**Background**
Chemistry and pharmacy laboratories weigh samples straight into flasks and boats before they make up solutions. They need an analytical balance that takes 220 g and reads to 0.1 mg. We build laboratory scales in small series and would make 4,000 of these a year.

**Goals**
- The reading must not depend on where the vessel stands on the pan.
- The balance checks and corrects its own sensitivity; nobody handles loose weights.
- It takes vessels up to 75 mm across the foot and 200 mm tall.
- A hand with a flask gets in from the left, the right and above, through openings at least 120 mm wide. One finger opens them, with 3 N at most.
- Drafts stay off the sample, which remains visible from all sides.
- A 20 ml spill is caught. What the sample can touch lifts out without tools, and stands washing at 60 °C and 70% ethanol. The see-through walls should also come off by hand for washing.

**Constraints**
- At most 230 mm wide and 400 mm high. With everything open it stays within a table 500 mm deep.
- At most 6.5 kg, so that one person can carry it.
- It can be levelled on a table that slopes 1 in 100.
- A load of 1.1 kg on the pan, up to 30 mm off centre, does no harm.
- IP41; indoor use at room temperature.
- It runs from a 12 V adapter with a 5.5 x 2.1 mm plug and draws at most 3 W, since it stays on day and night.
- Sockets: USB-A, USB-C, RJ45 and nine-pin serial.
- Factory cost at most 900 euros; all tooling at most 300,000 euros.
- Two people in the works can adjust weighing mechanisms, so each balance may take 45 minutes of their time.

# The design

**Two million steps**

220 g in steps of 0.1 mg is 2.2 million steps. A strain-gauge cell is cheap, but is good for something like a hundred thousand. So I balance the load with a current through a coil in a magnet's gap and measure the current.

The coil could carry the pan directly. It has 650 turns at a mean diameter of 24 mm, which is 49 m of 0.15 mm wire, about 48 ohm. With an assumed 0.2 T, still to be measured, it gives 9.8 N per ampere. The full 2.16 N then takes 220 mA and makes 2.3 W of heat. With 1.2 W for a display that breaks the 3 W limit, and the heat sits in the cell. I put a lever between them, with arms of 5 and 61 mm, a ratio of 12.2. Now 18 mA is enough, and the coil makes 16 mW.

The pan must stay upright wherever the vessel stands. A moving leg hangs on two parallel guides 41 mm apart, and a thin coupling joins it to the lever. That makes seven hinges: four in the guides, two in the coupling and the pivot. Built from strips and clamps, each has to be aligned by one of our two adjusters. I wire-erode them all from one 7075 block, 20 mm wide. The guides' hinges are 0.12 mm thick, those of coupling and pivot 0.06 mm. About 12 N through the pivot at overload gives 12 / (20 x 0.06) = 10 MPa. Bending as far as the stop adds about 30 MPa; 7075-T6 yields at about 500 MPa. What remains by hand on the block is filing the upper guide's hinges to trim the corner load.

A folded aluminium fork lengthens the lever. It carries the coil and a slit that moves between an infrared emitter and two photodiodes; the controller holds that slit at null. Two brass nuts bring the lever's centre of mass to the pivot's height, so that tilt doesn't move the zero. A stop limits the lever to 0.3 mm each way.

**A small weight that acts as a large one**

For self-adjustment, a weight near full load placed on the pan's side would be about 28 cm³ of steel. The fork has room for a weight 51 mm forward of the pivot, against 5 mm for the load, so a weight there counts 10.2 times. A stainless spool of about 21.2 g stands for about 216 g. A gear motor turns an eccentric, a hinged lifter sinks, and the spool settles into vees in the fork. The lifter drops about 3 mm at the spool, which itself drops only 1.5 mm, so it clears.

**When someone leans on the pan**

The hinges must not take 1.1 kg. The pan's cone stands on a saddle that can sink against a preloaded spring. A sliding guide would add friction, so two leaves of 0.38 mm spring steel guide the saddle. The spring's rate is about 0.48 N/mm and it is fitted 12 mm short: 5.8 N. Less about 1 N of pan and saddle, it yields at 4.8 N, over twice the full load. After 1 mm the head of the central bolt lands on the chassis. The leaves add about 3.5 N/mm, so that happens near 8.8 N, and the chassis takes the rest. A load 30 mm off centre puts 10.8 x 30 / 40 = 8 N into the plane of each leaf.

**A still room with three doors**

The cell could stand behind the weighing chamber, which would lower the pan but put it on a long arm. I have height to spend, so the cell lies under the pan, whose top is at 111 mm.

Hinged side doors lose at once: even 120 mm doors would add 240 mm to the width when open. A 120 mm lid standing on end over a 200 mm chamber reaches 111 + 200 + 120 = 431 mm. All three doors therefore slide to the rear, by 140 mm. Acrylic is lighter, but it charges when wiped and would pull at the pan; I choose 3 mm float glass.

A side door is 180 x 245 mm and weighs 0.33 kg. At a friction of 0.3 it slides with 1 N. Fully open, its centre of mass is about 7 mm inside the end of its track; with 10 mm more travel its rear end would drop. A plastic bar behind each handle meets the front pane, and a post or the rear bridge, so glass doesn't strike glass.

The tooling budget shapes the cage. A cast one would need another large tool, so two hollow posts and two top rails are sawn from aluminium extrusions. Only the small bridge that joins them is cast. Moulded corner caps snap into the rails and hold the front pane. With the caps pulled off and the top door slid back, the pane lifts out and the doors follow. Under a closed bridge the rear pane could only be wiped in place, or taken off with the whole shield. So the bridge has a slot above it: with the top door shut, one hand inside and one behind push the pane up and out. Its top edge fills the slot, 1 mm below the path of the top door.

The cage stands on a moulded frame. A keyhole slide under it grips two coned bolts on the housing, and 8 mm of travel frees the whole shield. Pan, draft ring and drip tray are drawn 316 stainless, 0.61 mm thick. The tray's rim is 2 mm high, since 1.2 mm would hold only about 14 ml beside the ring. Six notches in the ring's underside, 8 mm wide and 2 mm high, let what runs off the pan into the tray; without them it would rise in the ring and run down its middle hole. The tray lies on two pads of the frame and on the two bolts, which earth it. A collar round the pan's stem stands 3.5 mm above the tray's floor, higher than its rim, so a spill on the tray stays out of the cell.

**Body and feet**

Base and housing are die-cast aluminium. They hold roughly half a litre of metal; in zinc they would add 2 kg and take the 5 kg balance past its limit. Three feet can't rock: two levelling wheels in front, a fixed pad behind. The wheels stand 169 mm apart and 211 mm ahead of the pad, so a slope of 1 in 100 asks at most 3 mm of one wheel. Two cast feet beside the pad hang 2.5 mm over the bench and catch the balance if it is pushed sideways.

**Making and building it**

At 4,000 a year, castings and mouldings pay for their tools; progressive dies for ten sheet parts would not. Fork, hood, lifter, stand, cover and latch are laser-cut and bent, with holes kept clear of the bends. Pot, hub, cone, weight and bolts are turned; pot and hub get their fits in one chucking. Castings get draft. Display, gear motor, light barrier, level vial, ball plunger and screws are bought.

Feet and main board go on the base. The cell is built on its own chassis: block, magnet, stop, fork with coil, hood, light barrier, overload guard, then motor and weight. It is screwed in from below and covered. The housing follows with its display, then the shield with its two bolts. Tray, ring, pan, doors, front pane, caps and rear pane need no tools.

**Check**

- 220 g, 0.1 mg and independence from the vessel's place: to be tested.
- Self-adjustment: built in; its accuracy is to be tested.
- Vessels: met. The pan is 90 mm, flat over 85 mm for a foot of 75 mm, with 233 mm clear under the top door's buffer for a height of 200 mm.
- Openings: met, 140 mm at the sides and about 137 mm above, where 120 mm is asked. Force: 1 N estimated, 1.3 N to break away; to be tested.
- Drafts: to be tested. The doors seal by overlap only, which keeps them light to move.
- Visibility: met, with glass on all four sides and above; the two rear posts hide a strip each.
- Spill: to be tested, on the tray and on the pan. Beside the draft ring the tray has 150 x 151 mm less a circle of 122 mm, about 11,000 mm²; times the rim's 2 mm that holds 22 ml. Anything more runs over into the frame's recess below, where curbs stand round the holes for collar and bolts.
- Washing: pan, ring and tray lift out; heat and ethanol are to be tested on the plastic pan support.
- Walls off by hand: met. The rear pane, 136.4 x 3 mm, passes the bridge's slot, which is 137.6 x 4.2 mm at its narrowest. The cage's stiffness and drafts at the slot are to be tested.
- Size: met, 209 of 230 mm wide and 361 of 400 mm high over the top handle. Open doors make it 430 mm deep, on a table of 500 mm, and stand about 80 mm out behind the body.
- Mass: met, about 5 kg against 6.5 kg.
- Levelling: met; 3 mm out still leaves 10 mm of thread.
- Overload: the chassis takes over near 8.8 N by calculation; to be tested, also off centre.
- IP41: to be tested.
- Power: 2.2 W estimated; to be measured.
- Sockets: met. The rear wall has a window over the main board for each of USB-A, USB-C, RJ45 and nine-pin serial, and one for the 12 V adapter's 5.5 x 2.1 mm plug.
- Factory cost and tooling: not costed. Extruded posts and rails, laser-cut sheet and bought units serve it. Before any tool is ordered, parts and labour must be added up against 900 euros, and all tools against 300,000 euros.
- 45 minutes of adjusting: to be tested. Filing hinges by hand is the risk.

design.py (build123d, millimetres) builds the pieces and their assembly, and ends with product, the parts list, where each made piece names the folder of its shop programs. Its other words: bodies: what moves as one, the first standing still; joins: how the copies of a body hold; joints: a tree, each at 0 in the pose drawn; after: joints that move first; holds_by: the pair that keeps a setting, or hand, or load; lifts_off: kept on by its weight, or free to be pulled out; lifted: off the floor for this move; stops: copies that meet at the end of a range; followers: pushed along until they touch; springs: their two ends; order: each copy with the way it comes from, and how far; show: about six seconds of the product at work; comes_out: pulls right out; flexes: a piece that bends as the hinge; limbs: a latch, tab or flap that bends as part of its piece; carries: the load of its use; yearly: how many are made in a year; spec: the ratings, loads, sizes and flows of such a product; harnesses: wires and cables with their ends, holds and runs, cut to length. Part 1 of 3:

FILE: design.py
"""Analytical balance, 220 g x 0.1 mg: force-compensation cell, internal weight, glass draft shield."""

from functools import cache
from math import cos, pi, radians, sin, sqrt, tan

from build123d import *


CUT = Mode.SUBTRACT
SIDES = (-1, 1)
PITCH = {1.6: 0.35, 3: 0.5, 4: 0.7, 6: 1.0}
CLEAR = {1.6: 1.8, 2.2: 2.5, 3: 3.4, 4: 4.5}
draft, short_draft, mould_draft = 1.5, 3, 1

# Base and housing
half_w, nose_y, rear_y = 101, -174, 175
nose_half_w, waist, shoulder_y = 82, (89, -98), -81
nose_lean = 5
nose_r, waist_r, shoulder_r, rear_r = 10, 12, 18, 12
base_z, floor_z, belt_z, seam_z, top_z = 17, 20, 27, 35, 84
keel_angle = 25
ramp_y, panel_y, panel_lean, panel_z = -90, 115, 4, 68
wall, rim, lip_h, lip_gap, root_r = 2.5, 4.8, 2.5, 0.55, 1
step_y, brow_z, brow_y = -94.8, 78.5, -82.5
deck, deck_z = (48.5, -68, 146), 90  # half width, front, rear
pan_y = 19
collar_d, collar_z = 25, 105.5  # keeps spills out of the stem hole, and stands above the cone
well_spots = [(s * 85, y) for s in SIDES for y in (-25, 130)]
well_d, well_z, well_curb = 12.5, 28, 3
vial_spot, vial_d, vial_h, vial_z = (58, 132), 10, 6, 98
boss_z = 23  # seats of chassis and cell cover
access_d, access_seal = 12, (17, 0.5)  # under the lever stop

# Feet
foot_spots = [(s * 84.5, -61) for s in SIDES]
wheel_d, wheel_z, wheel_h, wheel_flutes, flute_d = 40, 3, 8.5, 18, 4
foot_recess_z, foot_boss_z = 20, 33
stud_z, stud_l = 8, 25
wheel_pad = (12, 2)  # rubber
rear_foot, pad_d, pad_h = (0, 150), 16, 3
safety_spots, safety_d, safety_gap = [(s * 52, 138) for s in SIDES], 18, 2.5  # clear the bench while it is levelled, and catch the balance if it is pushed over

# Terminal, in its own sloping plane
slope = 23
terminal = Plane((0, -172.5, 37), x_dir=(1, 0, 0), z_dir=(0, -sin(radians(slope)), cos(radians(slope))))
bezel_l, bezel_h, bezel_front, bezel_rear, bezel_r, bezel_wall = 84, 8, 81, 83, 8, 2
fascia_t, fascia_inset = 2, 1.2
screen, screen_at = (96, 63), (0, 43)
module, module_t, socket_h = (104, 70), 3.5, 6
bezel_spots = [(s * 68, v) for s in SIDES for v in (16, 70)]
cable_window, cable_window_at, curb, curb_h = (31, 14), (25, 58), (40, 23), 1.8

# Shield
frame_half_w, frame_front, frame_rear, frame_r = 99.3, -81, 171.5, 15
track_z, ledge_z, tray_z, sill_z, lip_z, post_z, cheek_z = 98, 101, 102, 102, 103, 105, 104.5
frame_knee_z, frame_lip_y, cheek_y, side_bevel = 93.5, -72.5, 117, 36
under_z = track_z - wall
glass, play = 3, 0.3
pane_x, pane_y, pane_top = 87, -69, 346
door_x, door_y = pane_x - glass, pane_y + glass
door_l, door_top, headroom, door_gap = 180, 343, 0.75, 0.5
door_lift = ledge_z - track_z + play  # takes a side door over the ledge in front of it
door_roof = door_top + door_lift + play
post_x, post_w, post_y, post_l, post_wall = 65.5, 17.5, 101, 68, 1.8
port_x, port_ys, port_d = 68.5, (114, 150), 6  # screw ports
rear_pane_y, rear_pane_top, groove_depth = 158, 346, 3  # the pane's top fills the bridge's slot, under the top door
rail_z, rail_top, rail_in, rail_top_in, rail_out, rail_end = 340, 354, 71.7, 75.5, 92, 173
lid_z, lid_x, lid_l = 347, 78, 177
glide_x, glide_h = 74.7, 0.5  # the top door runs on a rib, clear of the tapped holes
rail_void = (80.2, 89.4, 348.5, 351.7)  # takes the cap's plug
rail_screw_x, rail_screw_ys = 76.4, (107, 163)
cap_y, plug_l, plug_play, plug_lead = -72, 20, 0.15, (3, 0.8)
cap_ridge, cap_ridge_at = (7, 1.2), (76.5, 342.5)
tongue, catch_l, catch_hole, catch_h = (7.6, 33, 1.6), 30, 3.3, 1.2  # the cap's snap: width, reach and thickness of its tongue
bridge_t = 3
post_top = rail_z - bridge_t
handle_l, handle_w, handle_t, fin_t, fin_h = 40, 15, 3.8, 4, 11
handle_y, handle_z = -63, 125
door_travel, buffer_w = 140, 8  # an open door's centre of mass stays over its track
peg_pitch, peg_v, peg_d, back_t, back_floor = 24, 9, 5, 2.9, 1.2
gasket_t, gasket_squeezed = 2, 1.35  # foam, free and as fitted

# Latch under the frame
latch_t, latch_half_w, latch_front, latch_tail_y, latch_tail_w = 1.21, 22, -68, 175.2, 12
latch_z, latch_travel = 94, 8
bolt_ys, keeper_ys = (-50, 88), (-30, 66)
bolt_d, bolt_neck, bolt_seat_z, keeper_d = 9, 5, latch_z - 0.4, 6
latch_waist_y, detent_spot, detent_hole = 97, (10, 66), 2.2
tab_w, tab_y, tab_top = 32, 168, 103
finger_x, finger_y = tab_w / 2 + 18, tab_y - 14  # a niche under the rear deck: two fingers hook behind the wings of the tab
plunger, plunger_flange, ball_d, ball_stroke = (4, 5), (4.6, 1), 3, 0.7

# Tray, ring, pan
steel_t = 0.61
tray_half_w, tray_front, tray_rear, tray_r = 80.6, -62.5, 99.3, 6
tray_h, tray_rim, tray_rim_h = 3.5, 3.5, 2
tray_hole, tray_boss_d, tray_boss_h = 60, 72, 2  # under the ring: fingers go in beside the collar and lift the tray by this edge
# The tray lies on its two front pads and on the latch bolts, which earth it; rear pads and curbs stay lower
tray_under, curb_top, curb_t = tray_z - steel_t, 101, 1.6
front_pads, rear_pads = ([(s * 70, pan_y + v * 70) for s in SIDES] for v in SIDES)
ring_d, ring_crest, ring_h, ring_hole = 122, (50, 52.5), 5.5, 28
ring_outlet = (8, 2)  # width and height of the notches that drain the ring into the tray
pan_d, pan_z, pan_skirt, pan_edge_r = 90, 111, 4.5, 2.5
support_t, hub_d, hub_z = 2, 12, 95
cone_d, cone_tip_d, cone_l, cone_top = 8, 5, 10, 104.5

# Weighing cell
chassis_t, pad_z, pad_stock = 3, 29, 0.5
chassis_half_w, chassis_front, chassis_rear, chassis_wall_z = 39, -54, 138, 42
chassis_spots = [(0, 5), (-28, 76), (28, 76)]
block_w, block_top, land_w, land_y = 20, 76, 22, 46.5
leg_y, span_y, fixed_y, block_rear = 26.5, 35, 73, 85
guide_zs, guide_t, guide_hinge_ys, guide_hinge_t = (33, 74), 4, (38, 70), 0.12
pivot_y, pivot_z, web_w, hinge_t, kerf = 45, 62, 1.6, 0.06, 0.9
coupling_y, coupling_hinge_zs = 40, (43.5, pivot_z)  # hung level with the pivot, so that it stays plumb as the lever turns
toe_z, lever_rear, lever_z, nose_z, hook_top = (37.5, 41.5), 70, (52, 60), (64, 69.5), 67.5
lever_bolt_ys, lever_pin_ys, lever_bolt_z, lever_pin = (55, 61.5), (49, 67), 56, (3, 24)
block_spots = [(s * 6, 77.5) for s in SIDES]
block_pin_spots, block_pin = [(s * 7.5, 82.5) for s in SIDES], (2, 8)
coil_y = 106
pot_d, pot_bore, pot_floor, magnet_d, magnet_h, pole_d, pole_h = 36, 28, 5, 17.9, 6, 20, 5
pot_spigot, magnet_seat, hub_spigot_d = (12, 1.5), (18, 0.5), 6  # centre pot, magnet, pole plate and coil
coil_bore, coil_d, coil_h, coil_turns, coil_wire = 21.6, 26.4, 9, 650, 0.15
coil_z, sheet_t, wide_washer_t = 38, 1.21, 0.8
fork_x, fork_z, fork_y, arm_z, hood_arm_z = land_w / 2 + 0.05, 48, (88, 134), (52, 63), 60
# Two trim nuts bring the centre of mass of the whole lever (71 g) to the height of the pivot; a turn of both moves it 0.18
ear_y, ear_z, ear_x, trim_x, trim_stud_l = (50, 66), 68, 26, 20.5, 15
trim_d, trim_h, trim_z, lock_nut_h = 16, 7.5, 73, 1.5
# The coil's current crosses to the chassis on two fine bands that lie along the pivot's axis
band_terminal, pillar = (4, 6, 0.8), (-38.5, -33, 12)
vane_w, vane_top, slit_z = 8, 70.5, 67.5
slit = (4, 1.2)  # as wide as the sheet is thick
stop_y, stop_gap, stop_d, stop_neck, stop_sway = 129, 0.3, 8, 5, 0.5
stop_z, stop_stud_l, stop_thread = 31.2, 12.4, 6.5
hood_x, hood_y, hood_z, hood_foot_x, hood_screw_x = 22, (87, 125), 63, 34.5, 30
standoff_spots = [(s * 15, coil_y + v * 14) for s in SIDES for v in SIDES]
standoff_l, feed_spot, lead_spot, lead_hole, lead_bore = 12, (-16, coil_y), (-16, coil_y + 7), 5, 1
barrier, barrier_top = (12, 6, 8), 73
holder, holder_holes, holder_hole_d = (20, 25, 3), (6.3, 12.3), 3.6  # an angle on the fixed leg; its holes leave room to set the null
thermistor, thermistor_spot = (3.5, 2), (-15, coil_y + 6)
board_t, cell_board = 1.6, (27, 86.5, 134)

# Overload guard, a parallelogram of two angles and two leaves
angle_l, angle_t, angle_relief, yoke_w, saddle_w = 40, 8, 1, 15, 14
guard_x, yoke_z, yoke_screw_x = 30, 34, 6.5
leaf_t, leaf_hole, leaf_screw_y, leaf_thread = 0.38, 9.5, 3.5, 6.5
guide_d, guide_free_d, guide_head = 6, 6.6, (8.5, 5)  # the bolt only holds the spring's preload, and touches no bore
overload_travel = yoke_z + angle_relief - guide_head[1] - pad_z
spring_d, spring_wire, spring_coils, spring_free = 8, 0.7, 11, 36

# Internal weight and its lifter
weight_y, weight_drop = -6, 1.5
weight_z = pivot_z + weight_drop  # on the fork it lies level with the pivot, so that tilt doesn't change its arm
weight_l, weight_neck, weight_d, weight_discs = 36.5, 5, 16, (3.5, 9)
groove_d, groove_w, guard_gap = 3, 1.6, 0.8
lifter_x, lifter_z, hinge_y = 14.5, 45, -47
hinge_z = weight_z - weight_drop / 2  # level with the middle of the stroke, so that the weight lands in the middle of the vees
stand_x, stand_front, motor_y, motor_z = 19, -52, -18.2, 37.5
spacer_d, spacer_l = 7, 3
stand_spots = [(s * 10.5, -34) for s in SIDES]
motor, motor_screw_x, shaft_d, shaft_flat = (12, 10, 30), 4.5, 3, 1
cam_d, cam_t, cam_throw, cam_y, cam_bore, cam_screw_l = 12, 6, 1.5, -14.5, 3.1, 5
pin_d, pin_head, pin_land = 4, (6.5, 1.5), 5
clip_d, clip_groove, clip_t = 7, 3.2, 0.6
guard_z = weight_z + weight_d / 2 + pin_d / 2 + guard_gap

# Cell cover and main board
cover_t, cover_x, cover_y, cover_top = 0.91, 44, (-62, 142), 85.5
cover_spots = [(s * 51, 16) for s in SIDES]
main_z, main_thread = 28, 6
main_rear = 169.5
main_outline = [(-76, main_rear, 2), (-76, 144, 2), (47, 144, 2), (47, 32, 2), (77, 32, 2), (77, main_rear, 2)]
main_spots = [(-71, 149), (-30, 148), (27, 148), (72, 149), (72, 37)]
# Rear windows (x, height of the middle over the board, width, height)
ports = {
    "barrel 5.5 x 2.1": (-60, 5.55, 10.6, 12.6),
    "USB-C": (-41, 1.7, 14.2, 8.2),
    "USB-A": (-17, 3.55, 14.7, 8.6),
    "RJ45": (10, 6.8, 17.6, 15.1),
    "D-sub 9": (48, 6.3, 32.4, 14.1),
}
port_pegs = {"RJ45": (11.43, 7.25), "D-sub 9": (25, 4.96)}  # pitch, and distance from the board's edge

# Wiring: the nets of each socket from pin 1 on
lane_x = 62
cell_link = ["+5V", "GND", "SCK", "DATA", "CHANNEL", "SPEED", "RUN", "GND"]
motor_link = ["M1", "+3V3", "ENC_A", "ENC_B", "GND", "M2"]
display_link = ["+5V", "+5V", "LCD_BUSY", "LCD_TX", "LCD_RX", None, "GND", "GND"]
coil_nets, thermistor_nets, barrier_nets = ["COIL", "SENSE"], ["TEMP", "GND"], ["NULL", "MID", "GND", "EMIT"]


# Features that many pieces share

def outline(corners):
    """A sketch through corners (u, v) or (u, v, radius)."""
    with BuildSketch() as sketch:
        Polygon(*[c[:2] for c in corners], align=None)
        for u, v, r in (c for c in corners if len(c) > 2):
            fillet(sketch.vertices().sort_by_distance((u, v, 0))[0], r)
    return sketch.sketch


def mirrored(right):
    """The corners of an outline whose right half is given."""
    return right + [(-u, *rest) for u, *rest in reversed(right)]


def patch(u0, u1, v0, v1, r=0):
    return outline([(u, v, r) if r else (u, v) for u, v in ((u0, v0), (u1, v0), (u1, v1), (u0, v1))])


def centred(size, at=(0, 0), r=0):
    return patch(at[0] - size[0] / 2, at[0] + size[0] / 2, at[1] - size[1] / 2, at[1] + size[1] / 2, r)


def discs(spots, d):
    with BuildSketch() as sketch:
        with Locations(*spots):
            Circle(d / 2)
    return sketch.sketch


def slot(a, b, w):
    with BuildSketch() as sketch:
        SlotCenterPoint((Vector(a) + Vector(b)) / 2, b, w)
    return sketch.sketch


def prism(sketch, start, end, taper=0, mode=Mode.ADD, plane=Plane.XY):
    """Extrudes a sketch from one level of a plane to another, narrowing by the taper."""
    solids = [Solid.extrude(face, (0, 0, abs(end - start))) for face in sketch.faces()]
    if taper:
        solids = [s.draft([f for f in s.faces() if abs(f.normal_at().Z) < 0.5], Plane.XY, taper) for s in solids]
    solids = [plane.offset(start) * (s if end > start else s.mirror(Plane.XY)) for s in solids]
    return solids[0] if mode == Mode.PRIVATE else add(solids, mode=mode)


def across(corners, half=150, mode=Mode.ADD):
    """Extrudes a side view (y, z) across the balance."""
    return prism(outline(corners), -half, half, mode=mode, plane=Plane.YZ)


def along(sketch, y0, y1, taper=0, mode=Mode.ADD):
    """Extrudes a front view (x, z) from y0 to y1."""
    return prism(sketch, -y0, -y1, taper, mode, Plane.XZ)


def turned(corners, mode=Mode.ADD, at=(0, 0)):
    """Revolves a half section (r, z) about an upright axis."""
    add(Pos(*at) * revolve(Plane.XZ * outline(corners), Axis.Z, mode=Mode.PRIVATE), mode=mode)


def tapped(spots, d, start, end, plane=Plane.XY):
    """Blind threads; the drill goes three pitches further."""
    way, core = (1 if end > start else -1), (d - PITCH[d]) / 2
    floor = end + way * 3 * PITCH[d]
    section = outline([(0, start), (d / 2, start), (d / 2, end), (core, end), (core, floor), (0, floor + way * core * 0.6)])
    hole = revolve(Plane.XZ * section, Axis.Z, mode=Mode.PRIVATE)
    add([plane * (Pos(*spot) * hole) for spot in spots], mode=CUT)


def roots(part, z, way=1):
    """The inside corners where walls and bosses stand on the faces of one level, or hang from them."""
    floors = [face for face in part.faces().filter_by(Plane.XY) if abs(face.center().Z - z) < 0.01 and face.normal_at().Z * way > 0]
    walls = {edge for face in part.faces() if (face.center().Z - z) * way > 0.01 for edge in face.edges()}
    return [edge for face in floors for edge in face.edges() if edge in walls]


def folded(inside, t):
    """The section of a sheet bent at a radius of its thickness; it lies to the right of a square path."""
    points = [Vector(p) for p in inside]
    ways = [(b - a).normalized() for a, b in zip(points, points[1:])]
    rights = [Vector(w.Y, -w.X) * t for w in ways]
    near, far = [inside[0]], [tuple(points[0] + rights[0])[:2]]
    for k, point in enumerate(points[1:-1]):
        left_turn = ways[k].cross(ways[k + 1]).Z > 0
        near.append((point.X, point.Y, t if left_turn else 2 * t))
        far.append((*tuple(point + rights[k] + rights[k + 1])[:2], 2 * t if left_turn else t))
    return outline(near + [inside[-1], tuple(points[-1] + rights[-1])[:2]] + far[::-1])


# Base and housing

def plan(z, inset=0, nose_z=None):
    """The outline of the body at a height: all walls lean in, those of the nose more."""
    rise = ((nose_z or z) - belt_z) / (top_z - belt_z)
    i, lean = inset + (z - belt_z) * tan(radians(draft)), nose_lean * rise
    return Pos(0, 0, z) * outline(mirrored([
        (nose_half_w - i - lean, nose_y + i, nose_r - inset),
        (waist[0] - i - lean, waist[1] + i / 2, waist_r + inset),
        (half_w - i, shoulder_y + i / 2, shoulder_r - inset),
        (half_w - i, rear_y - i, rear_r - inset)]))


def skin(inset=0, top=top_z):
    return loft([plan(belt_z, inset), plan(top, inset)], ruled=True, mode=Mode.PRIVATE).solid()


def seam(lift=0):
    """The side view of all that lies under the joint between base and housing."""
    far = 250
    return [(-far, 0), (far, 0), (far, panel_z + lift), (panel_y + panel_lean - lift, panel_z + lift, 4), (panel_y - lift, seam_z + lift, 2),
            (ramp_y, seam_z + lift), (nose_y + 2 * nose_r, belt_z + 1 + lift), (-far, belt_z + 1 + lift)]


def below_slope(inset=0):
    """The side view of the housing: slope under the terminal, step, brow and top."""
    def height(y):
        return terminal.origin.Z + (y - terminal.origin.Y) * tan(radians(slope)) - inset / cos(radians(slope))
    front = nose_y - 5
    return [(front, 0), (rear_y + 5, 0), (rear_y + 5, top_z - inset), (brow_y + inset / 4, top_z - inset, 3),
            (step_y + inset + 0.5, brow_z - inset / 2, 1), (step_y + inset, height(step_y + inset), 0.5 + inset), (front, height(front))]


@cache
def base_casting():
    with BuildPart() as base:
        add(skin())
        across(seam(), mode=Mode.INTERSECT)
        lip = [(nose_y, 0), (panel_y + 5, 0), (panel_y + 5, seam_z + lip_h), (ramp_y, seam_z + lip_h), (nose_y + 2 * nose_r, belt_z + 1 + lip_h), (nose_y, belt_z + 1 + lip_h)]
        add(skin(wall + lip_gap) & across(lip, mode=Mode.PRIVATE))
        prism(Pos(0, 0, -belt_z) * plan(belt_z), belt_z, base_z, keel_angle)
        depth = panel_z + 2 - belt_z
        inside, mouth = (plan(belt_z, inset, seam_z + lip_h) for inset in (rim, rim - depth * tan(radians(draft))))
        loft([inside, Pos(0, 0, depth) * mouth], ruled=True, mode=CUT)
        prism(Pos(0, 0, -belt_z) * inside, belt_z, floor_z, keel_angle, CUT)
        # Recesses and threaded bosses for the levelling feet
        add([prism(discs([spot], wheel_d + 10), floor_z, foot_recess_z + 3, short_draft, Mode.PRIVATE) & prism(Pos(0, 0, -belt_z) * plan(belt_z, 2), belt_z, base_z, keel_angle, Mode.PRIVATE) for spot in foot_spots])
        prism(discs(foot_spots, wheel_d + 6), base_z, foot_recess_z, 10, CUT)
        prism(discs(foot_spots, 13), floor_z, foot_boss_z, short_draft)
        prism(discs(foot_spots, 4.6), foot_boss_z, foot_recess_z, 2, CUT)
        # Hollow boss of the rear foot
        prism(discs([rear_foot], pad_d + 8), base_z, pad_h, 10)
        prism(discs([rear_foot], pad_d + 3), floor_z, pad_h + 3, 10, CUT)
        prism(discs(safety_spots, safety_d), base_z, safety_gap, 10)
        prism(discs(safety_spots, safety_d - 2 * wall), floor_z, safety_gap + 3, 10, CUT)
        prism(discs([(0, stop_y)], access_d), base_z, floor_z, short_draft, CUT)
        # Seats of the chassis, with wells for its screws, and bosses
        prism(discs(chassis_spots, 15), floor_z, boss_z, short_draft)
        prism(discs(chassis_spots, 9.5), base_z, boss_z - 3, short_draft, CUT)
        prism(discs(chassis_spots, CLEAR[4] + 0.3), boss_z, boss_z - 3, short_draft, CUT)
        prism(discs(well_spots, 9.5), floor_z, well_z, short_draft)
        prism(discs(well_spots, 3.1), well_z, base_z, 1, CUT)
        prism(discs(cover_spots, 7), floor_z, boss_z, short_draft)
        prism(discs(main_spots, 7), floor_z, main_z, short_draft)
        for x, height, w, h in ports.values():
            along(centred((w, h), (x, main_z + board_t + height), 1), rear_y, rear_y - rim - 1.5, short_draft, CUT)
        fillet(roots(base.part, floor_z), root_r)
    return base.part


def make_base():
    with BuildPart() as base:
        add(base_casting())
        prism(discs(foot_spots, 6), foot_boss_z, foot_recess_z, mode=CUT)
        prism(discs(well_spots, 4), well_z, base_z, mode=CUT)
        prism(discs(cover_spots, 3), boss_z, base_z, mode=CUT)
        tapped(main_spots, 3, main_z, main_z - main_thread)
    return base.part


@cache
def housing_casting():
    half, front, rear = deck
    stem, window_at = [(0, pan_y)], tuple(terminal.from_local_coords(cable_window_at))[:2]
    with BuildPart() as housing:
        add(skin(top=top_z + 1))
        across(below_slope(), mode=Mode.INTERSECT)
        # A curb keeps drips that run under the bezel out of the plug's window
        add(prism(centred(curb, window_at, 5), terminal.origin.Z, brow_z, short_draft, Mode.PRIVATE) & prism(centred(module, cable_window_at), -1, curb_h, mode=Mode.PRIVATE, plane=terminal))
        add(skin(wall) & across(below_slope(wall), mode=Mode.PRIVATE), mode=CUT)
        across(seam(), mode=CUT)
        # Deck over the cell, stem collar, seats of the vial, the latch bolts and the slide's tail
        prism(patch(-half, half, front, rear, 6), top_z, deck_z, short_draft)
        prism(patch(-half + wall, half - wall, front + wall, rear - wall, 3.5), top_z - wall, deck_z - wall, short_draft, CUT)
        prism(discs(stem, collar_d), deck_z, collar_z, 2)
        prism(discs(stem, collar_d - 2 * wall + 0.5), deck_z - wall, collar_z, 2, CUT)
        prism(discs([vial_spot], vial_d + 5), top_z, vial_z + 1.5, short_draft)
        prism(discs([vial_spot], vial_d + 0.5), top_z - wall, vial_z - wall, short_draft, CUT)
        prism(discs([vial_spot], vial_d + 0.4), vial_z + 1.5, vial_z, short_draft, CUT)
        prism(discs([(0, y) for y in bolt_ys], 10), deck_z, bolt_seat_z, short_draft)
        prism(discs([(0, y) for y in bolt_ys], 3), deck_z - wall, bolt_seat_z, 2, CUT)
        prism(centred((latch_tail_w, 3.5), (0, finger_y - wall / 2), 1.5), top_z, bolt_seat_z, short_draft)
        # Screw wells with curbs, which the shield frame covers
        prism(discs(well_spots, well_d + 2 * wall), top_z - wall, well_z, draft)
        prism(discs(well_spots, well_d + 4), top_z, top_z + well_curb, short_draft)
        prism(discs(well_spots, well_d), top_z + well_curb, well_z + 3, draft, CUT)
        prism(discs(well_spots, CLEAR[4] + 0.3), well_z, well_z + 3, short_draft, CUT)
        # Window for the display's plug
        prism(centred(cable_window, window_at, 2), terminal.origin.Z, brow_z, -short_draft, CUT)
        for z in (top_z, deck_z):
            fillet(roots(housing.part, z) + roots(housing.part, z - wall, -1), root_r)
    return housing.part


def make_housing():
    with BuildPart() as housing:
        add(housing_casting())
        prism(discs([(0, y) for y in bolt_ys], 4), bolt_seat_z, deck_z - wall, mode=CUT)
        prism(discs(bezel_spots, CLEAR[2.2]), 0, -wall - 0.1, mode=CUT, plane=terminal)
    return housing.part


def make_wheel():
    """A fluted levelling wheel, moulded over the head of its stud."""
    top = wheel_z + wheel_h
    with BuildPart() as wheel:
        with BuildSketch() as rim_sketch:
            Circle(wheel_d / 2)
            with PolarLocations(wheel_d / 2 + flute_d / 5, wheel_flutes):
                Circle(flute_d / 2, mode=CUT)
        prism(rim_sketch.sketch, wheel_z, top, mould_draft)
        turned([(wheel_d / 2 + 1, top - 2), (wheel_d / 2 + 1, top), (wheel_d / 2 - 1, top)], CUT)
        prism(discs([(0, 0)], wheel_d - 7.5), wheel_z, top - wall, 2, CUT)
        prism(discs([(0, 0)], 17), top - wall, wheel_pad[1], 2)
        add(Pos(0, 0, stud_z) * Rot(180, 0, 0) * make_stud(), mode=CUT)
    return wheel.part


# Terminal

def bezel_plan(height, inset=0):
    """Its rear wall stands upright in the balance; the others have draft."""
    i, back = inset - height * tan(radians(mould_draft)), bezel_l + height * tan(radians(slope + 1)) - inset
    return Pos(0, 0, height) * outline(mirrored([(bezel_front - i, i, bezel_r - inset), (bezel_rear - i, back, 3.5 - inset)]))


def make_bezel():
    seat = bezel_h - fascia_t
    with BuildPart() as bezel:
        loft([bezel_plan(0), bezel_plan(bezel_h)], ruled=True)
        loft([bezel_plan(bezel_wall, bezel_wall + 0.5), bezel_plan(seat, bezel_wall + 0.5)], ruled=True, mode=CUT)
        loft([bezel_plan(seat, fascia_inset), bezel_plan(bezel_h, fascia_inset)], ruled=True, mode=CUT)
        prism(discs(bezel_spots, 5.5), bezel_wall, seat, mould_draft)
        prism(discs(bezel_spots, 1.8), 0, seat, mode=CUT)
        prism(centred((curb[0], curb[1] + 4), cable_window_at, 3), bezel_wall, 0, short_draft, CUT)
    return bezel.part


def make_fascia():
    with BuildPart() as fascia:
        loft([bezel_plan(bezel_h - fascia_t, fascia_inset + 0.2), bezel_plan(bezel_h, fascia_inset + 0.2)], ruled=True)
        prism(centred((screen[0] + 0.6, screen[1] + 0.6), screen_at, 0.8), bezel_h, bezel_h - fascia_t, mould_draft, CUT)
    return fascia.part


def make_display():
    seat = bezel_h - fascia_t
    with BuildPart() as display:
        prism(centred(screen, screen_at, 0.6), seat, bezel_h)
        prism(centred(module, screen_at), seat, seat - module_t)
        prism(centred((20, 5), cable_window_at), seat - module_t, seat - module_t - socket_h)  # JST PH socket
    return display.part


# Shield

def frame_plan(inset=0):
    return outline(mirrored([(frame_half_w - inset, frame_front + inset, frame_r - inset), (frame_half_w - inset, frame_rear - inset, rear_r - 2 - inset)]))


def frame_front_view(inset=0):
    """Above the knee both sides lean in toward the doors."""
    x, lean = frame_half_w - 0.5 - inset / cos(radians(side_bevel)), tan(radians(side_bevel))
    return outline(mirrored([(x - (z - frame_knee_z) * lean, z) for z in (top_z, post_z)]))


def latch_niche():
    """The niche in the frame's rear wall, and the gate through which the latch slide comes out into it."""
    with BuildPart() as niche:
        prism(patch(-finger_x, finger_x, finger_y, frame_rear + 30, 3), top_z, post_z - wall, mould_draft)
        along(outline(mirrored([(latch_tail_w / 2 + 1, top_z), (latch_tail_w / 2 + 0.4, under_z)])), finger_y - wall - 1, finger_y + 1)
    return niche.part


def make_frame():
    inner, outer, far = door_x - play, pane_x + play, frame_rear + 10
    with BuildPart() as frame:
        prism(frame_plan(), top_z, cheek_z, short_draft)
        across([(frame_front - 1, top_z), (frame_rear + 0.5, top_z), (frame_rear + 0.5, cheek_z, 4), (cheek_y + 1, cheek_z), (cheek_y, ledge_z), (door_y + 2, ledge_z), (door_y + 1, lip_z),
                (frame_lip_y, lip_z, 2), (frame_front + 0.5, frame_knee_z), (frame_front - 1, frame_knee_z - 1.5)], mode=Mode.INTERSECT)
        along(frame_front_view(), frame_front, far, mode=Mode.INTERSECT)
        # Door tracks, the groove of the front pane, the tray's recess and the rear deck
        prism(patch(-outer - 0.15, outer + 0.15, pane_y - play - 0.15, far), cheek_z + 1, track_z, mould_draft, CUT)
        for s in SIDES:  # the lip ends at the corners of the glass
            prism(patch(s * inner, s * (frame_half_w + 1), frame_front - 1, door_y + 3), cheek_z + 1, ledge_z, mould_draft, CUT)
        prism(patch(-inner, inner, door_y + play, frame_rear - 1.2), track_z, sill_z, mould_draft)
        prism(patch(-inner + 0.1, inner - 0.1, tray_rear + 0.8, frame_rear - 1.4), sill_z, post_z, mould_draft)
        prism(patch(-tray_half_w - 0.6, tray_half_w + 0.6, tray_front - 0.6, tray_rear + 0.6, tray_r), sill_z, track_z, mould_draft, CUT)
        # Cored from below
        with BuildPart(mode=Mode.PRIVATE) as room:
            across([(frame_front, top_z), (far, top_z), (far, under_z), (pane_y - 2.6, under_z), (pane_y - 2.8, lip_z - 3), (frame_lip_y + 0.2, lip_z - 3), (frame_front, frame_knee_z - 3.2)])
            for s in SIDES:
                prism(centred((10, far - pane_y), (s * (outer + wall + 5), (far + pane_y) / 2 - 3)), under_z, ledge_z - wall, 2)
                prism(patch(s * (inner - wall), s * (frame_half_w + 1), frame_front - 1, pane_y - 2), lip_z, ledge_z - wall, 2, CUT)
            along(frame_front_view(wall), frame_front, far, mode=Mode.INTERSECT)
            prism(frame_plan(wall), top_z, cheek_z, short_draft, Mode.INTERSECT)
            prism(patch(-inner + wall, inner - wall, tray_rear + 0.7 + wall, frame_rear - 1.3 - wall, 1), under_z, post_z - wall, 2)
            prism(patch(-finger_x - wall, finger_x + wall, finger_y - wall, far + 10, 3 + wall), post_z, top_z, mould_draft, CUT)
        add(room.part, mode=CUT)
        add(latch_niche(), mode=CUT)
        # Bosses that carry the latch slide and prop the tray, seat of the detent
        keepers = [(0, y) for y in keeper_ys]
        prism(discs(keepers, keeper_d), under_z, latch_z - 0.1)
        prism(discs(front_pads, 3), track_z, tray_under, mould_draft)
        prism(discs(keepers, 6) + discs(rear_pads, 3) + discs([detent_spot], 2 * plunger[0]), track_z, curb_top, mould_draft)
        prism(discs(keepers, 2.3), latch_z - 0.1, curb_top, mode=CUT)
        prism(discs([detent_spot], plunger[0] + 0.1), under_z, curb_top, mode=CUT)
        prism(discs([detent_spot], plunger_flange[0] + 0.2), under_z, under_z + plunger_flange[1], mode=CUT)
        # Curbs round the holes for collar and latch bolts make the recess a basin
        for more, start, mode in ((2 * curb_t, track_z, Mode.ADD), (0, under_z, CUT)):
            hole = bolt_d + 2 * play + 0.1 + more
            prism(discs([(0, pan_y)], collar_d + 1.5 + more) + discs([(0, bolt_ys[0])], hole) + slot((0, bolt_ys[1] - 0.5), (0, bolt_ys[1] + 0.5), hole), start, curb_top, mould_draft, mode)
        prism(discs([vial_spot], vial_d + 1.5), post_z - wall, post_z, mould_draft, CUT)
        prism(discs([(s * port_x, y) for s in SIDES for y in port_ys], CLEAR[3]), post_z - wall, post_z, mode=CUT)
    return frame.part


def post_section():
    """A hollow extrusion with a groove for the rear pane and two screw ports."""
    x1, y1, t = post_x + post_w, post_y + post_l, post_wall
    g0, g1 = rear_pane_y - play, rear_pane_y + glass + play
    with BuildSketch() as section:
        add(patch(post_x, x1, post_y, y1, 0.8))
        add(outline([(post_x + t, post_y + t, 0.5), (x1 - t, post_y + t, 0.5), (x1 - t, y1 - t, 0.5), (post_x + groove_depth + t, y1 - t, 0.5),
                     (post_x + groove_depth + t, g0 - t, 0.5), (post_x + t, g0 - t, 0.5)]), mode=CUT)
        add(patch(post_x, post_x + groove_depth, g0, g1), mode=CUT)
        for y in port_ys:
            add(slot((port_x, y), (port_x - 3, y), port_d) & patch(post_x + 1, x1, post_y, y1))
        add(discs([(port_x, y) for y in port_ys], 3 - PITCH[3]), mode=CUT)
    return section.sketch


post_h, port_thread = post_top - post_z, 10


def make_post():
    with BuildPart() as post:
        prism(post_section(), -post_h / 2, post_h / 2)
        for s in SIDES:
            prism(discs([(port_x, y) for y in port_ys], 3), s * post_h / 2, s * (post_h / 2 - port_thread), mode=CUT)
    return post.part


def rail_section(side):
    """An extrusion with the top door's groove inside and the side door's groove below."""
    inner, outer = door_x - play, pane_x + play
    lid_top, lean = lid_z + glass + 0.5, (rail_top_in - rail_in) / (rail_top - rail_z)
    corners = [(rail_in, rail_z, 0.4), (inner, rail_z), (inner, door_roof), (outer, door_roof), (outer, rail_z), (rail_out, rail_z, 0.6), (rail_out, rail_top, 0.8), (rail_top_in, rail_top, 0.8),
               (rail_in + lean * (lid_top - rail_z), lid_top), (lid_x + play, lid_top), (lid_x + play, lid_z - glide_h), (glide_x, lid_z - glide_h), (glide_x, lid_z),
               (rail_in + lean * (lid_z - rail_z), lid_z)]
    x0, x1, z0, z1 = rail_void
    with BuildSketch() as section:
        add(outline([(side * x, *rest) for x, *rest in corners]))
        add(patch(side * x0, side * x1, z0, z1), mode=CUT)
    return section.sketch


rail_y = door_y + 0.2
catch_x, catch_y = door_x + glass / 2, rail_y + catch_l


def make_rail(side):
    with BuildPart() as rail:
        along(rail_section(side), rail_y, rail_end)
        prism(discs([(side * rail_screw_x, y) for y in rail_screw_ys], 3), rail_z, lid_z, mode=CUT)
        prism(discs([(side * catch_x, catch_y)], catch_hole), door_top, rail_void[2], mode=CUT)
    return rail.part


def cap_pocket(side):
    """The room for the corners of the front pane and the top door."""
    return along(patch(side * (rail_in - 4), side * (rail_out - 1.3), rail_z - 3, rail_top - 1.1), rail_y, pane_y - 0.2, short_draft, Mode.PRIVATE)


def make_cap(side):
    """Snaps into the rail and holds the corner of the front pane; with both caps pulled off, the pane lifts out and all doors come out forward."""
    x0, x1, z0, z1 = rail_void
    shell = [(rail_in - 1, rail_z - 0.3, 1.5), (rail_out + 0.3, rail_z - 0.3, 1), (rail_out + 0.3, rail_top + 0.3, 1.5), (rail_top_in - 0.5, rail_top + 0.3, 2.5)]
    plug = patch(side * (x0 + plug_play), side * (x1 - plug_play), z0 + plug_play, z1 - plug_play, 0.6)
    width, reach, t = tongue
    with BuildPart() as cap:
        along(outline([(side * x, *rest) for x, *rest in shell]), rail_y, cap_y, 2)
        along(centred(cap_ridge, (side * cap_ridge_at[0], cap_ridge_at[1]), 0.5), cap_y, cap_y - 0.4, 10)
        add(cap_pocket(side), mode=CUT)
        along(plug, rail_y + 3, pane_y - 1, -0.5)
        along(plug, rail_y + 3, rail_y + plug_l, 0.5)
        # The long plug keeps the cap from tilting out of its catch; the tongue's bump has a lead of 40 degrees and holds with a flank of 56
        along(centred((width, t), (side * (x0 + x1) / 2, z0 + 0.3 + t / 2)), rail_y + plug_l, rail_y + reach, 0.6)
        loft([Pos(0, 0, z0 + 0.5) * discs([(side * catch_x, catch_y + 0.15)], catch_hole + 0.8), Pos(0, 0, z0 - catch_h) * discs([(side * catch_x, catch_y - 0.3)], catch_hole - 2.4)])
        # Lead-ins on the ends of plug and tongue
        for y, z in ((rail_y + plug_l, z1), (rail_y + reach, z0 + 0.3 + t)):
            across([(y - plug_lead[0], z), (y, z), (y, z - plug_lead[1])], mode=CUT)
        # Ribs over and beside the pane
        along(patch(side * (door_x - 0.8), side * (door_x + 0.8), pane_top + headroom, z0 + 1), pane_y - 1, rail_y, mould_draft)
        along(patch(side * (pane_x + play), side * (rail_out - 0.5), rail_z + 2, rail_z + 3.6), pane_y - 1, rail_y, mould_draft)
    return cap.part


bridge_holes = [(s * port_x, y) for s in SIDES for y in port_ys] + [(s * rail_screw_x, y) for s in SIDES for y in rail_screw_ys]


def bridge_casting():
    """Joins posts and rails metal to metal, and closes the gap under the top door; the rear pane lifts out through its slot."""
    y1, top, hump, gap = post_y + post_l, lid_z - 0.6, port_x - 4, 3 * play
    slot_x = post_x + groove_depth - play + gap
    with BuildPart() as bridge:
        prism(patch(-post_x - post_w, post_x + post_w, post_y, y1, 0.8), post_top, rail_z, short_draft)
        prism(outline(mirrored([(rail_in - 0.4, post_y + 0.3), (rail_in - 0.4, post_y + 3), (hump, post_y + 3, 1), (hump, y1 - 3, 1), (rail_in - 0.4, y1 - 3), (rail_in - 0.4, y1 - 0.3)])), rail_z, top, short_draft)
        for front, rear in ((post_y + wall, rear_pane_y - gap - wall), (rear_pane_y + 1, y1 - wall)):
            prism(patch(-hump + wall, hump - wall, front, rear, 1.5), post_top, top - wall, 4, CUT)
        fillet(roots(bridge.part, top - wall, -1), 0.8)
        # The slot narrows toward the grooves of the posts, and so leads the pane in
        prism(patch(-slot_x, slot_x, rear_pane_y - gap, rear_pane_y + glass + gap, 1), top + 1, post_top - 1, draft, CUT)
    return bridge.part


def make_bridge():
    with BuildPart() as bridge:
        add(bridge_casting())
        prism(discs(bridge_holes, CLEAR[3]), post_top, rail_z, mode=CUT)
    return bridge.part


# Each pane lies flat about its own corner: width, height, and the holes for a handle.
peg_hole = peg_d + 0.6
panes = {
    "Front pane": (2 * pane_x, pane_top - track_z, []),
    "Rear pane": (2 * (post_x + groove_depth - play), rear_pane_top - post_z, []),
    "Side door": (door_l, door_top - track_z, [(handle_y + peg_v - door_y - door_gap, handle_z - track_z + s * peg_pitch / 2) for s in SIDES]),
    "Top door": (2 * lid_x, lid_l, [(lid_x + s * peg_pitch / 2, handle_y + peg_v - pane_y + 0.2) for s in SIDES]),
}
pane_corner_r = 1


def make_pane(name):
    width, height, holes = panes[name]
    with BuildPart() as pane:
        prism(patch(0, width, 0, height, pane_corner_r), 0, glass)
        if holes:
            prism(discs(holes, peg_hole), 0, glass, mode=CUT)
    return pane.part


peg_spots = [(s * peg_pitch / 2, peg_v) for s in SIDES]


def make_handle():
    with BuildPart() as handle:
        prism(patch(-handle_l / 2, handle_l / 2, 0, handle_w, 1.5), gasket_squeezed, handle_t, 2)
        grip = outline(mirrored([(handle_l / 2 - 0.3, handle_t), (handle_l / 2 - 0.8, fin_h, 2.5)]))
        add(along(grip, 0, fin_t + 1, mode=Mode.PRIVATE) & prism(patch(-handle_l / 2 + 0.2, handle_l / 2 - 0.2, 0.15, fin_t + 0.3, 1.4), handle_t, fin_h, short_draft, Mode.PRIVATE))
        prism(discs(peg_spots, peg_d), gasket_squeezed, -glass, mould_draft)
        prism(discs(peg_spots, 1.85), -glass, handle_t - 1, 0.5, CUT)
    return handle.part


gasket_corners = mirrored([(handle_l / 2 - 1, 1, 1), (handle_l / 2 - 1, handle_w - 1, 1)])


def make_gasket():
    with BuildPart() as gasket:
        prism(outline(gasket_corners), 0, gasket_t)
        prism(discs(peg_spots, peg_hole), 0, gasket_t, mode=CUT)
    return gasket.part


def make_handle_back():
    """Its bar is the door's buffer at both ends of the travel, so that glass never strikes glass."""
    with BuildPart() as back:
        prism(patch(-handle_l / 2, handle_l / 2, 0, handle_w, 1.5) + patch(-buffer_w / 2, buffer_w / 2, door_y - handle_y, post_y - handle_y - door_travel, 1.5), 0, -back_t, mould_draft)
        prism(discs(peg_spots, CLEAR[2.2]), 0, -back_t, mode=CUT)
        prism(discs(peg_spots, 4.7), -back_t, -back_floor, 2, CUT)
    return back.part


def make_latch():
    """A keyhole slide with two holes for the detent ball and a winged tab at the rear."""
    tail, x, (ball_x, ball_y) = latch_tail_w / 2, latch_half_w, detent_spot
    with BuildPart() as latch:
        prism(folded([(latch_front, latch_z + latch_t), (latch_tail_y - latch_t, latch_z + latch_t), (latch_tail_y - latch_t, tab_top)], latch_t), -x - 2, x + 2, plane=Plane.YZ)
        prism(outline(mirrored([(x, latch_front, 3), (x, latch_waist_y, 3), (tail, latch_waist_y + 16, 3), (tail, tab_y, 3), (tab_w / 2, tab_y, 1), (tab_w / 2, rear_y + 1)])), top_z, post_z, mode=Mode.INTERSECT)
        fillet(latch.edges().filter_by(Axis.Y).group_by(Axis.Z)[-1], 3)
        prism(discs([detent_spot, (ball_x, ball_y - latch_travel)], detent_hole), top_z, post_z, mode=CUT)
        openings = [slot((0, pan_y), (0, pan_y - latch_travel), collar_d + 2)]
        openings += [slot((0, y), (0, y - latch_travel), keeper_d + 2 * play) for y in keeper_ys]
        openings += [slot((0, y), (0, y - latch_travel), bolt_neck + 0.6) + discs([(0, y - latch_travel)], bolt_d + 1) for y in bolt_ys]
        for opening in openings:
            prism(opening, top_z, post_z, mode=CUT)
    return latch.part


ball_z = latch_z + latch_t + sqrt(ball_d**2 - detent_hole**2) / 2


def make_plunger():
    (d, h), (flange_d, flange_h), bore = plunger, plunger_flange, ball_d / 2 + 0.03
    with BuildPart() as body:
        turned([(bore, 0), (flange_d / 2, 0), (flange_d / 2, flange_h), (d / 2, flange_h), (d / 2, h), (0, h), (0, h - 0.5), (bore, h - 0.5)])
    return body.part


def make_ball():
    with BuildPart() as ball:
        Sphere(ball_d / 2)
    return ball.part


bolt_neck_h, bolt_thread_l, bolt_tip, driver_slot = 2.2, 6, (5, 3), (0.8, 1)
bolt_h = tray_under - bolt_seat_z
relief = {3: (2.3, 1.1), 4: (3, 1.1)}  # thread reliefs: diameter, width


def stud_section(d, length):
    """The half section of a thread with its relief and lead, from the shoulder at z = 0 downward."""
    (root, width), lead = relief[d], 0.7 * PITCH[d]
    return [(root / 2, 0), (root / 2, -width), (d / 2, -width), (d / 2, lead - length), (d / 2 - lead, -length), (0, -length)]


def make_latch_bolt():
    """Its cone leads the shield home, and the tray lies on its tip."""
    tip_d, cone = bolt_tip
    with BuildPart() as bolt:
        turned([(0, bolt_h), (tip_d / 2, bolt_h), (bolt_d / 2, bolt_h - cone), (bolt_d / 2, bolt_neck_h), (bolt_neck / 2, bolt_neck_h), (bolt_neck / 2, 0), *stud_section(4, bolt_thread_l)])
        prism(centred((2 * bolt_d, driver_slot[0])), bolt_h, bolt_h - driver_slot[1], mode=CUT)
    return bolt.part


# Tray, ring and pan

tray_edge_r = 2


def tray_plan(inset, r):
    return patch(-tray_half_w + inset, tray_half_w - inset, tray_front - pan_y + inset, tray_rear - pan_y - inset, r)


def tray_form(inset, skirt=0):
    top, crest = tray_rim_h - inset, tray_rim - inset / 4
    with BuildPart() as form:
        prism(tray_plan(inset, tray_r - inset), -tray_h - skirt, top)
        fillet(form.edges().group_by(Axis.Z)[-1], tray_edge_r - inset)
        loft([Pos(0, 0, top) * tray_plan(crest, tray_r), Pos(0, 0, -inset) * tray_plan(crest + 2 * tray_rim_h, tray_r - 2 * tray_rim_h)], ruled=True, mode=CUT)
        r = tray_boss_d / 2 - inset / 4
        turned([(0, -inset), (r, -inset), (r - 2 * tray_boss_h, tray_boss_h - inset), (0, tray_boss_h - inset)])
    return form.part


def make_tray():
    with BuildPart() as tray:
        add(tray_form(0))
        add(tray_form(steel_t), mode=CUT)
        prism(discs([(0, 0)], tray_hole), -tray_h, tray_h, mode=CUT)
    return tray.part


def ring_faces(start=ring_hole / 2):
    """The lower and the upper line of the ring's section: lid over the tray's boss, floor, inner wall, crest and cone."""
    t, (r0, r1), r = steel_t, ring_crest, 1.3
    foot, lid = tray_boss_d / 2 + 0.3, tray_boss_h + 0.2
    lower = [(start, lid), (foot - 2 * lid, lid, r), (foot, 0, r + t), (r0 - 2.3, 0, r + t), (r0 - 0.1, ring_h - t, r), (r1 - 0.15, ring_h - t, r), (ring_d / 2, 0)]
    upper = [(start, lid + t), (foot - 2 * lid + t / 4, lid + t, r + t), (foot + t / 4, t, r), (r0 - 2.7, t, r), (r0 - 0.5, ring_h, r + t), (r1, ring_h, r + t), (ring_d / 2, 0.7)]
    return lower, upper


def make_ring():
    """Notches in its underside let what runs off the pan into the tray."""
    lower, upper = ring_faces()
    width, height = ring_outlet
    with BuildPart() as ring:
        turned(lower + upper[::-1])
        for angle in range(30, 360, 60):
            prism(Rot(0, 0, angle) * patch(ring_crest[0] - 5, ring_d / 2 + 1, -width / 2, width / 2), -1, height, mode=CUT)
    return ring.part


def pan_form(inset, skirt=0):
    with BuildPart() as form:
        turned([(0, -inset), (pan_d / 2 - inset, -inset, pan_edge_r - inset), (pan_d / 2 - inset, -pan_skirt - skirt), (0, -pan_skirt - skirt)])
    return form.part


def make_pan():
    with BuildPart() as pan:
        add(pan_form(0))
        add(pan_form(steel_t), mode=CUT)
    return pan.part


def cone_radius(z):
    return cone_tip_d / 2 + (cone_top - z) * (cone_d - cone_tip_d) / 2 / cone_l


support_r, support_rim_z = pan_d / 2 - steel_t - 0.5, pan_z - steel_t - 3.2


def make_support():
    """A ribbed disc under the pan; the cone centres its hub, which lands on the tip and so cannot wedge."""
    top, r = pan_z - steel_t, support_r
    with BuildPart() as support:
        turned([(0, top), (r - 1.8, top), (r - 0.05, top - 1.8), (r, support_rim_z), (r - 2, support_rim_z), (r - 2.6, top - support_t), (hub_d / 2, top - support_t), (hub_d / 2 - 0.3, hub_z), (0, hub_z)])
        for angle in range(0, 180, 60):
            prism(Rot(0, 0, angle) * centred((2 * r - 3, 1.3)), top - support_t, support_rim_z, 2)
        turned([(0, hub_z), (cone_radius(hub_z), hub_z), (cone_tip_d / 2, cone_top), (0, cone_top)], CUT)
        prism(discs([(0, 0)], hub_d - 2 * wall), top, cone_top + wall, 2, CUT)
    return support.part


saddle_top = yoke_z + angle_l - angle_relief
cone_h, cone_thread = cone_top - saddle_top, 7


def make_cone():
    with BuildPart() as cone:
        turned([(0, 0), (cone_d / 2, 0), (cone_d / 2, cone_h - cone_l), (cone_tip_d / 2, cone_h), (0, cone_h)])
        tapped([(0, 0)], 4, 0, cone_thread)
    return cone.part


# Weighing cell

hood_spots = [(s * hood_screw_x, coil_y) for s in SIDES]
ledge_spot, pillar_x, pillar_top = (0, pan_y), (pillar[0] + pillar[1]) / 2, pivot_z - band_terminal[2]
chassis_m3, chassis_m4 = stand_spots + hood_spots, chassis_spots + [(0, stop_y)]
chassis_clear = block_spots + [(0, coil_y)]


@cache
def chassis_casting(stock=pad_stock):
    x, floor = chassis_half_w, boss_z + chassis_t
    with BuildPart() as chassis:
        prism(outline(mirrored([(20, chassis_front, 5), (20, -12, 5), (x, 4, 6), (x, chassis_rear, 8)])), boss_z, chassis_wall_z, draft)
        # A U-shaped wall stays, and rises toward the rear
        prism(patch(-x + 3, x - 3, chassis_front - 20, chassis_rear - 3, 5), chassis_wall_z, floor, 2, CUT)
        fillet(roots(chassis.part, floor), root_r)
        across([(chassis_front - 1, floor), (10, floor), (50, chassis_wall_z + 1), (chassis_front - 1, chassis_wall_z + 1)], mode=CUT)
        prism(patch(-12, 12, span_y - 5, fixed_y - 6, 4), floor, boss_z, short_draft, CUT)
        pads = [patch(-block_w / 2 - 1, block_w / 2 + 1, fixed_y - 1, block_rear + 1, 2), discs([(0, coil_y)], pot_d - 8), discs(chassis_m4, 9), discs([ledge_spot], 10)]
        pads += [centred((8, 20), spot, 2) for spot in stand_spots + hood_spots]
        for pad in pads:
            prism(pad, floor, pad_z + stock, short_draft)
        fillet([edge for edge in roots(chassis.part, floor) if abs(edge.center().X) < x - 4.5 and edge.center().Y < chassis_rear - 4.5], root_r / 2)
        prism(discs(chassis_clear, 3.8), pad_z + stock, boss_z, short_draft, CUT)
        prism(patch(*pillar[:2], pivot_y - pillar[2] / 2, pivot_y + pillar[2] / 2, 1.5), floor, pillar_top, draft)
    return chassis.part


def make_chassis():
    with BuildPart() as chassis:
        add(chassis_casting(0))
        for spots, d in ((chassis_m4, 4), (chassis_m3, 3), (chassis_clear, CLEAR[4]), (block_pin_spots, block_pin[0])):
            prism(discs(spots, d), boss_z, pad_z, mode=CUT)
        prism(discs([(0, coil_y)], pot_spigot[0] + 0.05), pad_z, pad_z - pot_spigot[1] - 0.3, mode=CUT)
    return chassis.part


def block_windows():
    """What the wire cuts out of the block, in its side view: two outlines, and the round notches that leave the hinges."""
    low, high, r = guide_zs[0] + guide_t / 2, guide_zs[1] - guide_t / 2, 0.3
    c0, c1, p0, p1 = (y + s * web_w / 2 for y in (coupling_y, pivot_y) for s in SIDES)
    front = [(span_y, toe_z[1]), (c0, toe_z[1]), (c0, nose_z[0]), (c0 - 2, nose_z[0]), (c0 - 2, hook_top), (p0 - kerf, hook_top), (p0 - kerf, lever_z[1]), (p0, lever_z[1]), (p0, nose_z[1]),
             (fixed_y, nose_z[1]), (fixed_y, high), (span_y, high)]
    rear = [(span_y, low), (fixed_y, low), (fixed_y, nose_z[0]), (p1, nose_z[0]), (p1, lever_z[1]), (lever_rear, lever_z[1]), (lever_rear, lever_z[0]), (c1 + kerf, lever_z[0]), (c1 + kerf, nose_z[0]),
            (c1, nose_z[0]), (c1, toe_z[1]), (c1 + 2, toe_z[1]), (c1 + 2, toe_z[0]), (span_y, toe_z[0])]
    notches = [((y, z + s * (guide_t + guide_hinge_t) / 2), guide_t) for y in guide_hinge_ys for z in guide_zs for s in SIDES]
    hinges = [(coupling_y, z) for z in coupling_hinge_zs] + [(pivot_y, pivot_z)]
    notches += [((y + s * (web_w + hinge_t) / 2, z), web_w) for y, z in hinges for s in SIDES]
    return [[(*c, r) for c in corners] for corners in (front, rear)], notches


block_under = guide_zs[0] - guide_t / 2
yoke_screw_z, block_thread, block_pin_depth = yoke_z + (angle_relief + angle_t) / 2, {3: 6, 4: 8}, 5
yoke_screws = [(s * yoke_screw_x, yoke_screw_z) for s in SIDES]

lever_bolts, lever_pins = ([(y, lever_bolt_z) for y in ys] for ys in (lever_bolt_ys, lever_pin_ys))
land = (land_y, lever_rear + 1.5, lever_z[0] - 2, lever_z[1] + 2)  # as milled; the wire trims it to the lever
vane_x = fork_x + sheet_t / 2
holder_x = vane_x - barrier[0] / 2
holder_screws = [(holder_x - u, barrier_top - barrier[2] / 2) for u in holder_holes]


def make_block():
    """Moving leg, two guides, coupling, lever, pivot and fixed leg in one piece; corner load is trimmed by filing the upper guide's hinges."""
    windows, notches = block_windows()
    with BuildPart() as block:
        prism(patch(-block_w / 2, block_w / 2, leg_y, block_rear), pad_z, block_top)
        prism(patch(-block_w, block_w, leg_y, fixed_y), pad_z, block_under, mode=CUT)
        prism(patch(*land), -land_w / 2, land_w / 2, plane=Plane.YZ)
        for corners in windows:
            across(corners, mode=CUT)
        for spot, d in notches:
            prism(discs([spot], d), -block_w, block_w, mode=CUT, plane=Plane.YZ)
        prism(discs(lever_pins, lever_pin[0]), -block_w, block_w, mode=CUT, plane=Plane.YZ)
        for s in SIDES:
            tapped(lever_bolts, 3, s * land_w / 2, s * (land_w / 2 - block_thread[3]), Plane.YZ)
        tapped(yoke_screws, 3, -leg_y, -leg_y - block_thread[3], Plane.XZ)
        tapped(holder_screws, 3, -block_rear, block_thread[3] - block_rear, Plane.XZ)
        tapped(block_spots, 4, pad_z, pad_z + block_thread[4])
        prism(discs(block_pin_spots, block_pin[0] + 0.02), pad_z, pad_z + block_pin_depth, mode=CUT)
    return block.part


arm_x, trim_spots = fork_x + sheet_t, [(s * trim_x, sum(ear_y) / 2) for s in SIDES]


def fork_seats(stock=0):
    """What the wire finishes through both arms in one set-up: the weight's vees, and the notches that sit on the lever's pins."""
    low, high = arm_z[0] - 1, arm_z[1] + 1
    vee, roof = pivot_z - weight_neck / sqrt(2) + stock * sqrt(2), lever_bolt_z + lever_pin[0] / 2 - stock
    seats = [[(weight_y - high + vee, high), (weight_y, vee, 0.6), (weight_y + high - vee, high)]]
    for y, more in zip(lever_pin_ys, (0.02, 0.3)):
        half = lever_pin[0] / 2 + more - stock
        seats.append([(y - half, low), (y + half, low), (y + half, roof, 0.6), (y - half, roof, 0.6)])
    return seats


def make_fork(stock=0):
    """Lengthens the lever: coil seat and slit vane at the rear, ears for the trim nuts, vees for the weight at the front."""
    front, root, ear = weight_y - 8, fork_z + 2 * sheet_t, ear_z - 3
    (low, high), rear = arm_z, hood_arm_z
    with BuildPart() as fork:
        along(folded([(-fork_x, vane_top), (-fork_x, fork_z + sheet_t), (fork_x, fork_z + sheet_t), (fork_x, vane_top)], sheet_t), front, fork_y[1])
        across([(front, low, 1), (fork_y[0], low, 0.6), (fork_y[0], fork_z - 1), (fork_y[1], fork_z - 1), (fork_y[1], root + 4, 1), (coil_y + 12, rear, 1), (coil_y + vane_w / 2, rear, 0.6),
                (coil_y + vane_w / 2, vane_top, 1), (coil_y - vane_w / 2, vane_top, 1), (coil_y - vane_w / 2, rear, 0.6), (ear_y[1], rear, 0.6), (ear_y[1], ear), (ear_y[0], ear), (ear_y[0], high, 0.6),
                (front, high, 1)], mode=Mode.INTERSECT)
        along(folded([(fork_x, ear), (fork_x, ear_z), (ear_x, ear_z)], sheet_t), *ear_y)
        along(folded([(-ear_x, ear_z), (-fork_x, ear_z), (-fork_x, ear)], sheet_t), *ear_y)
        prism(patch(-2 * fork_x, 0, coil_y - vane_w, coil_y + vane_w), rear, vane_top, mode=CUT)
        prism(centred(slit, (coil_y, slit_z)), 0, 2 * fork_x, mode=CUT, plane=Plane.YZ)
        prism(discs(lever_bolts, CLEAR[3]), -2 * fork_x, 2 * fork_x, mode=CUT, plane=Plane.YZ)
        prism(discs([(0, stop_y)], stop_neck + 2 * stop_sway) + discs([(0, coil_y)], hub_spigot_d), fork_z, root, mode=CUT)
        prism(discs(trim_spots, 3), ear, ear_z, mode=CUT)
        for corners in fork_seats(stock):
            across(corners, mode=CUT)
    return fork.part
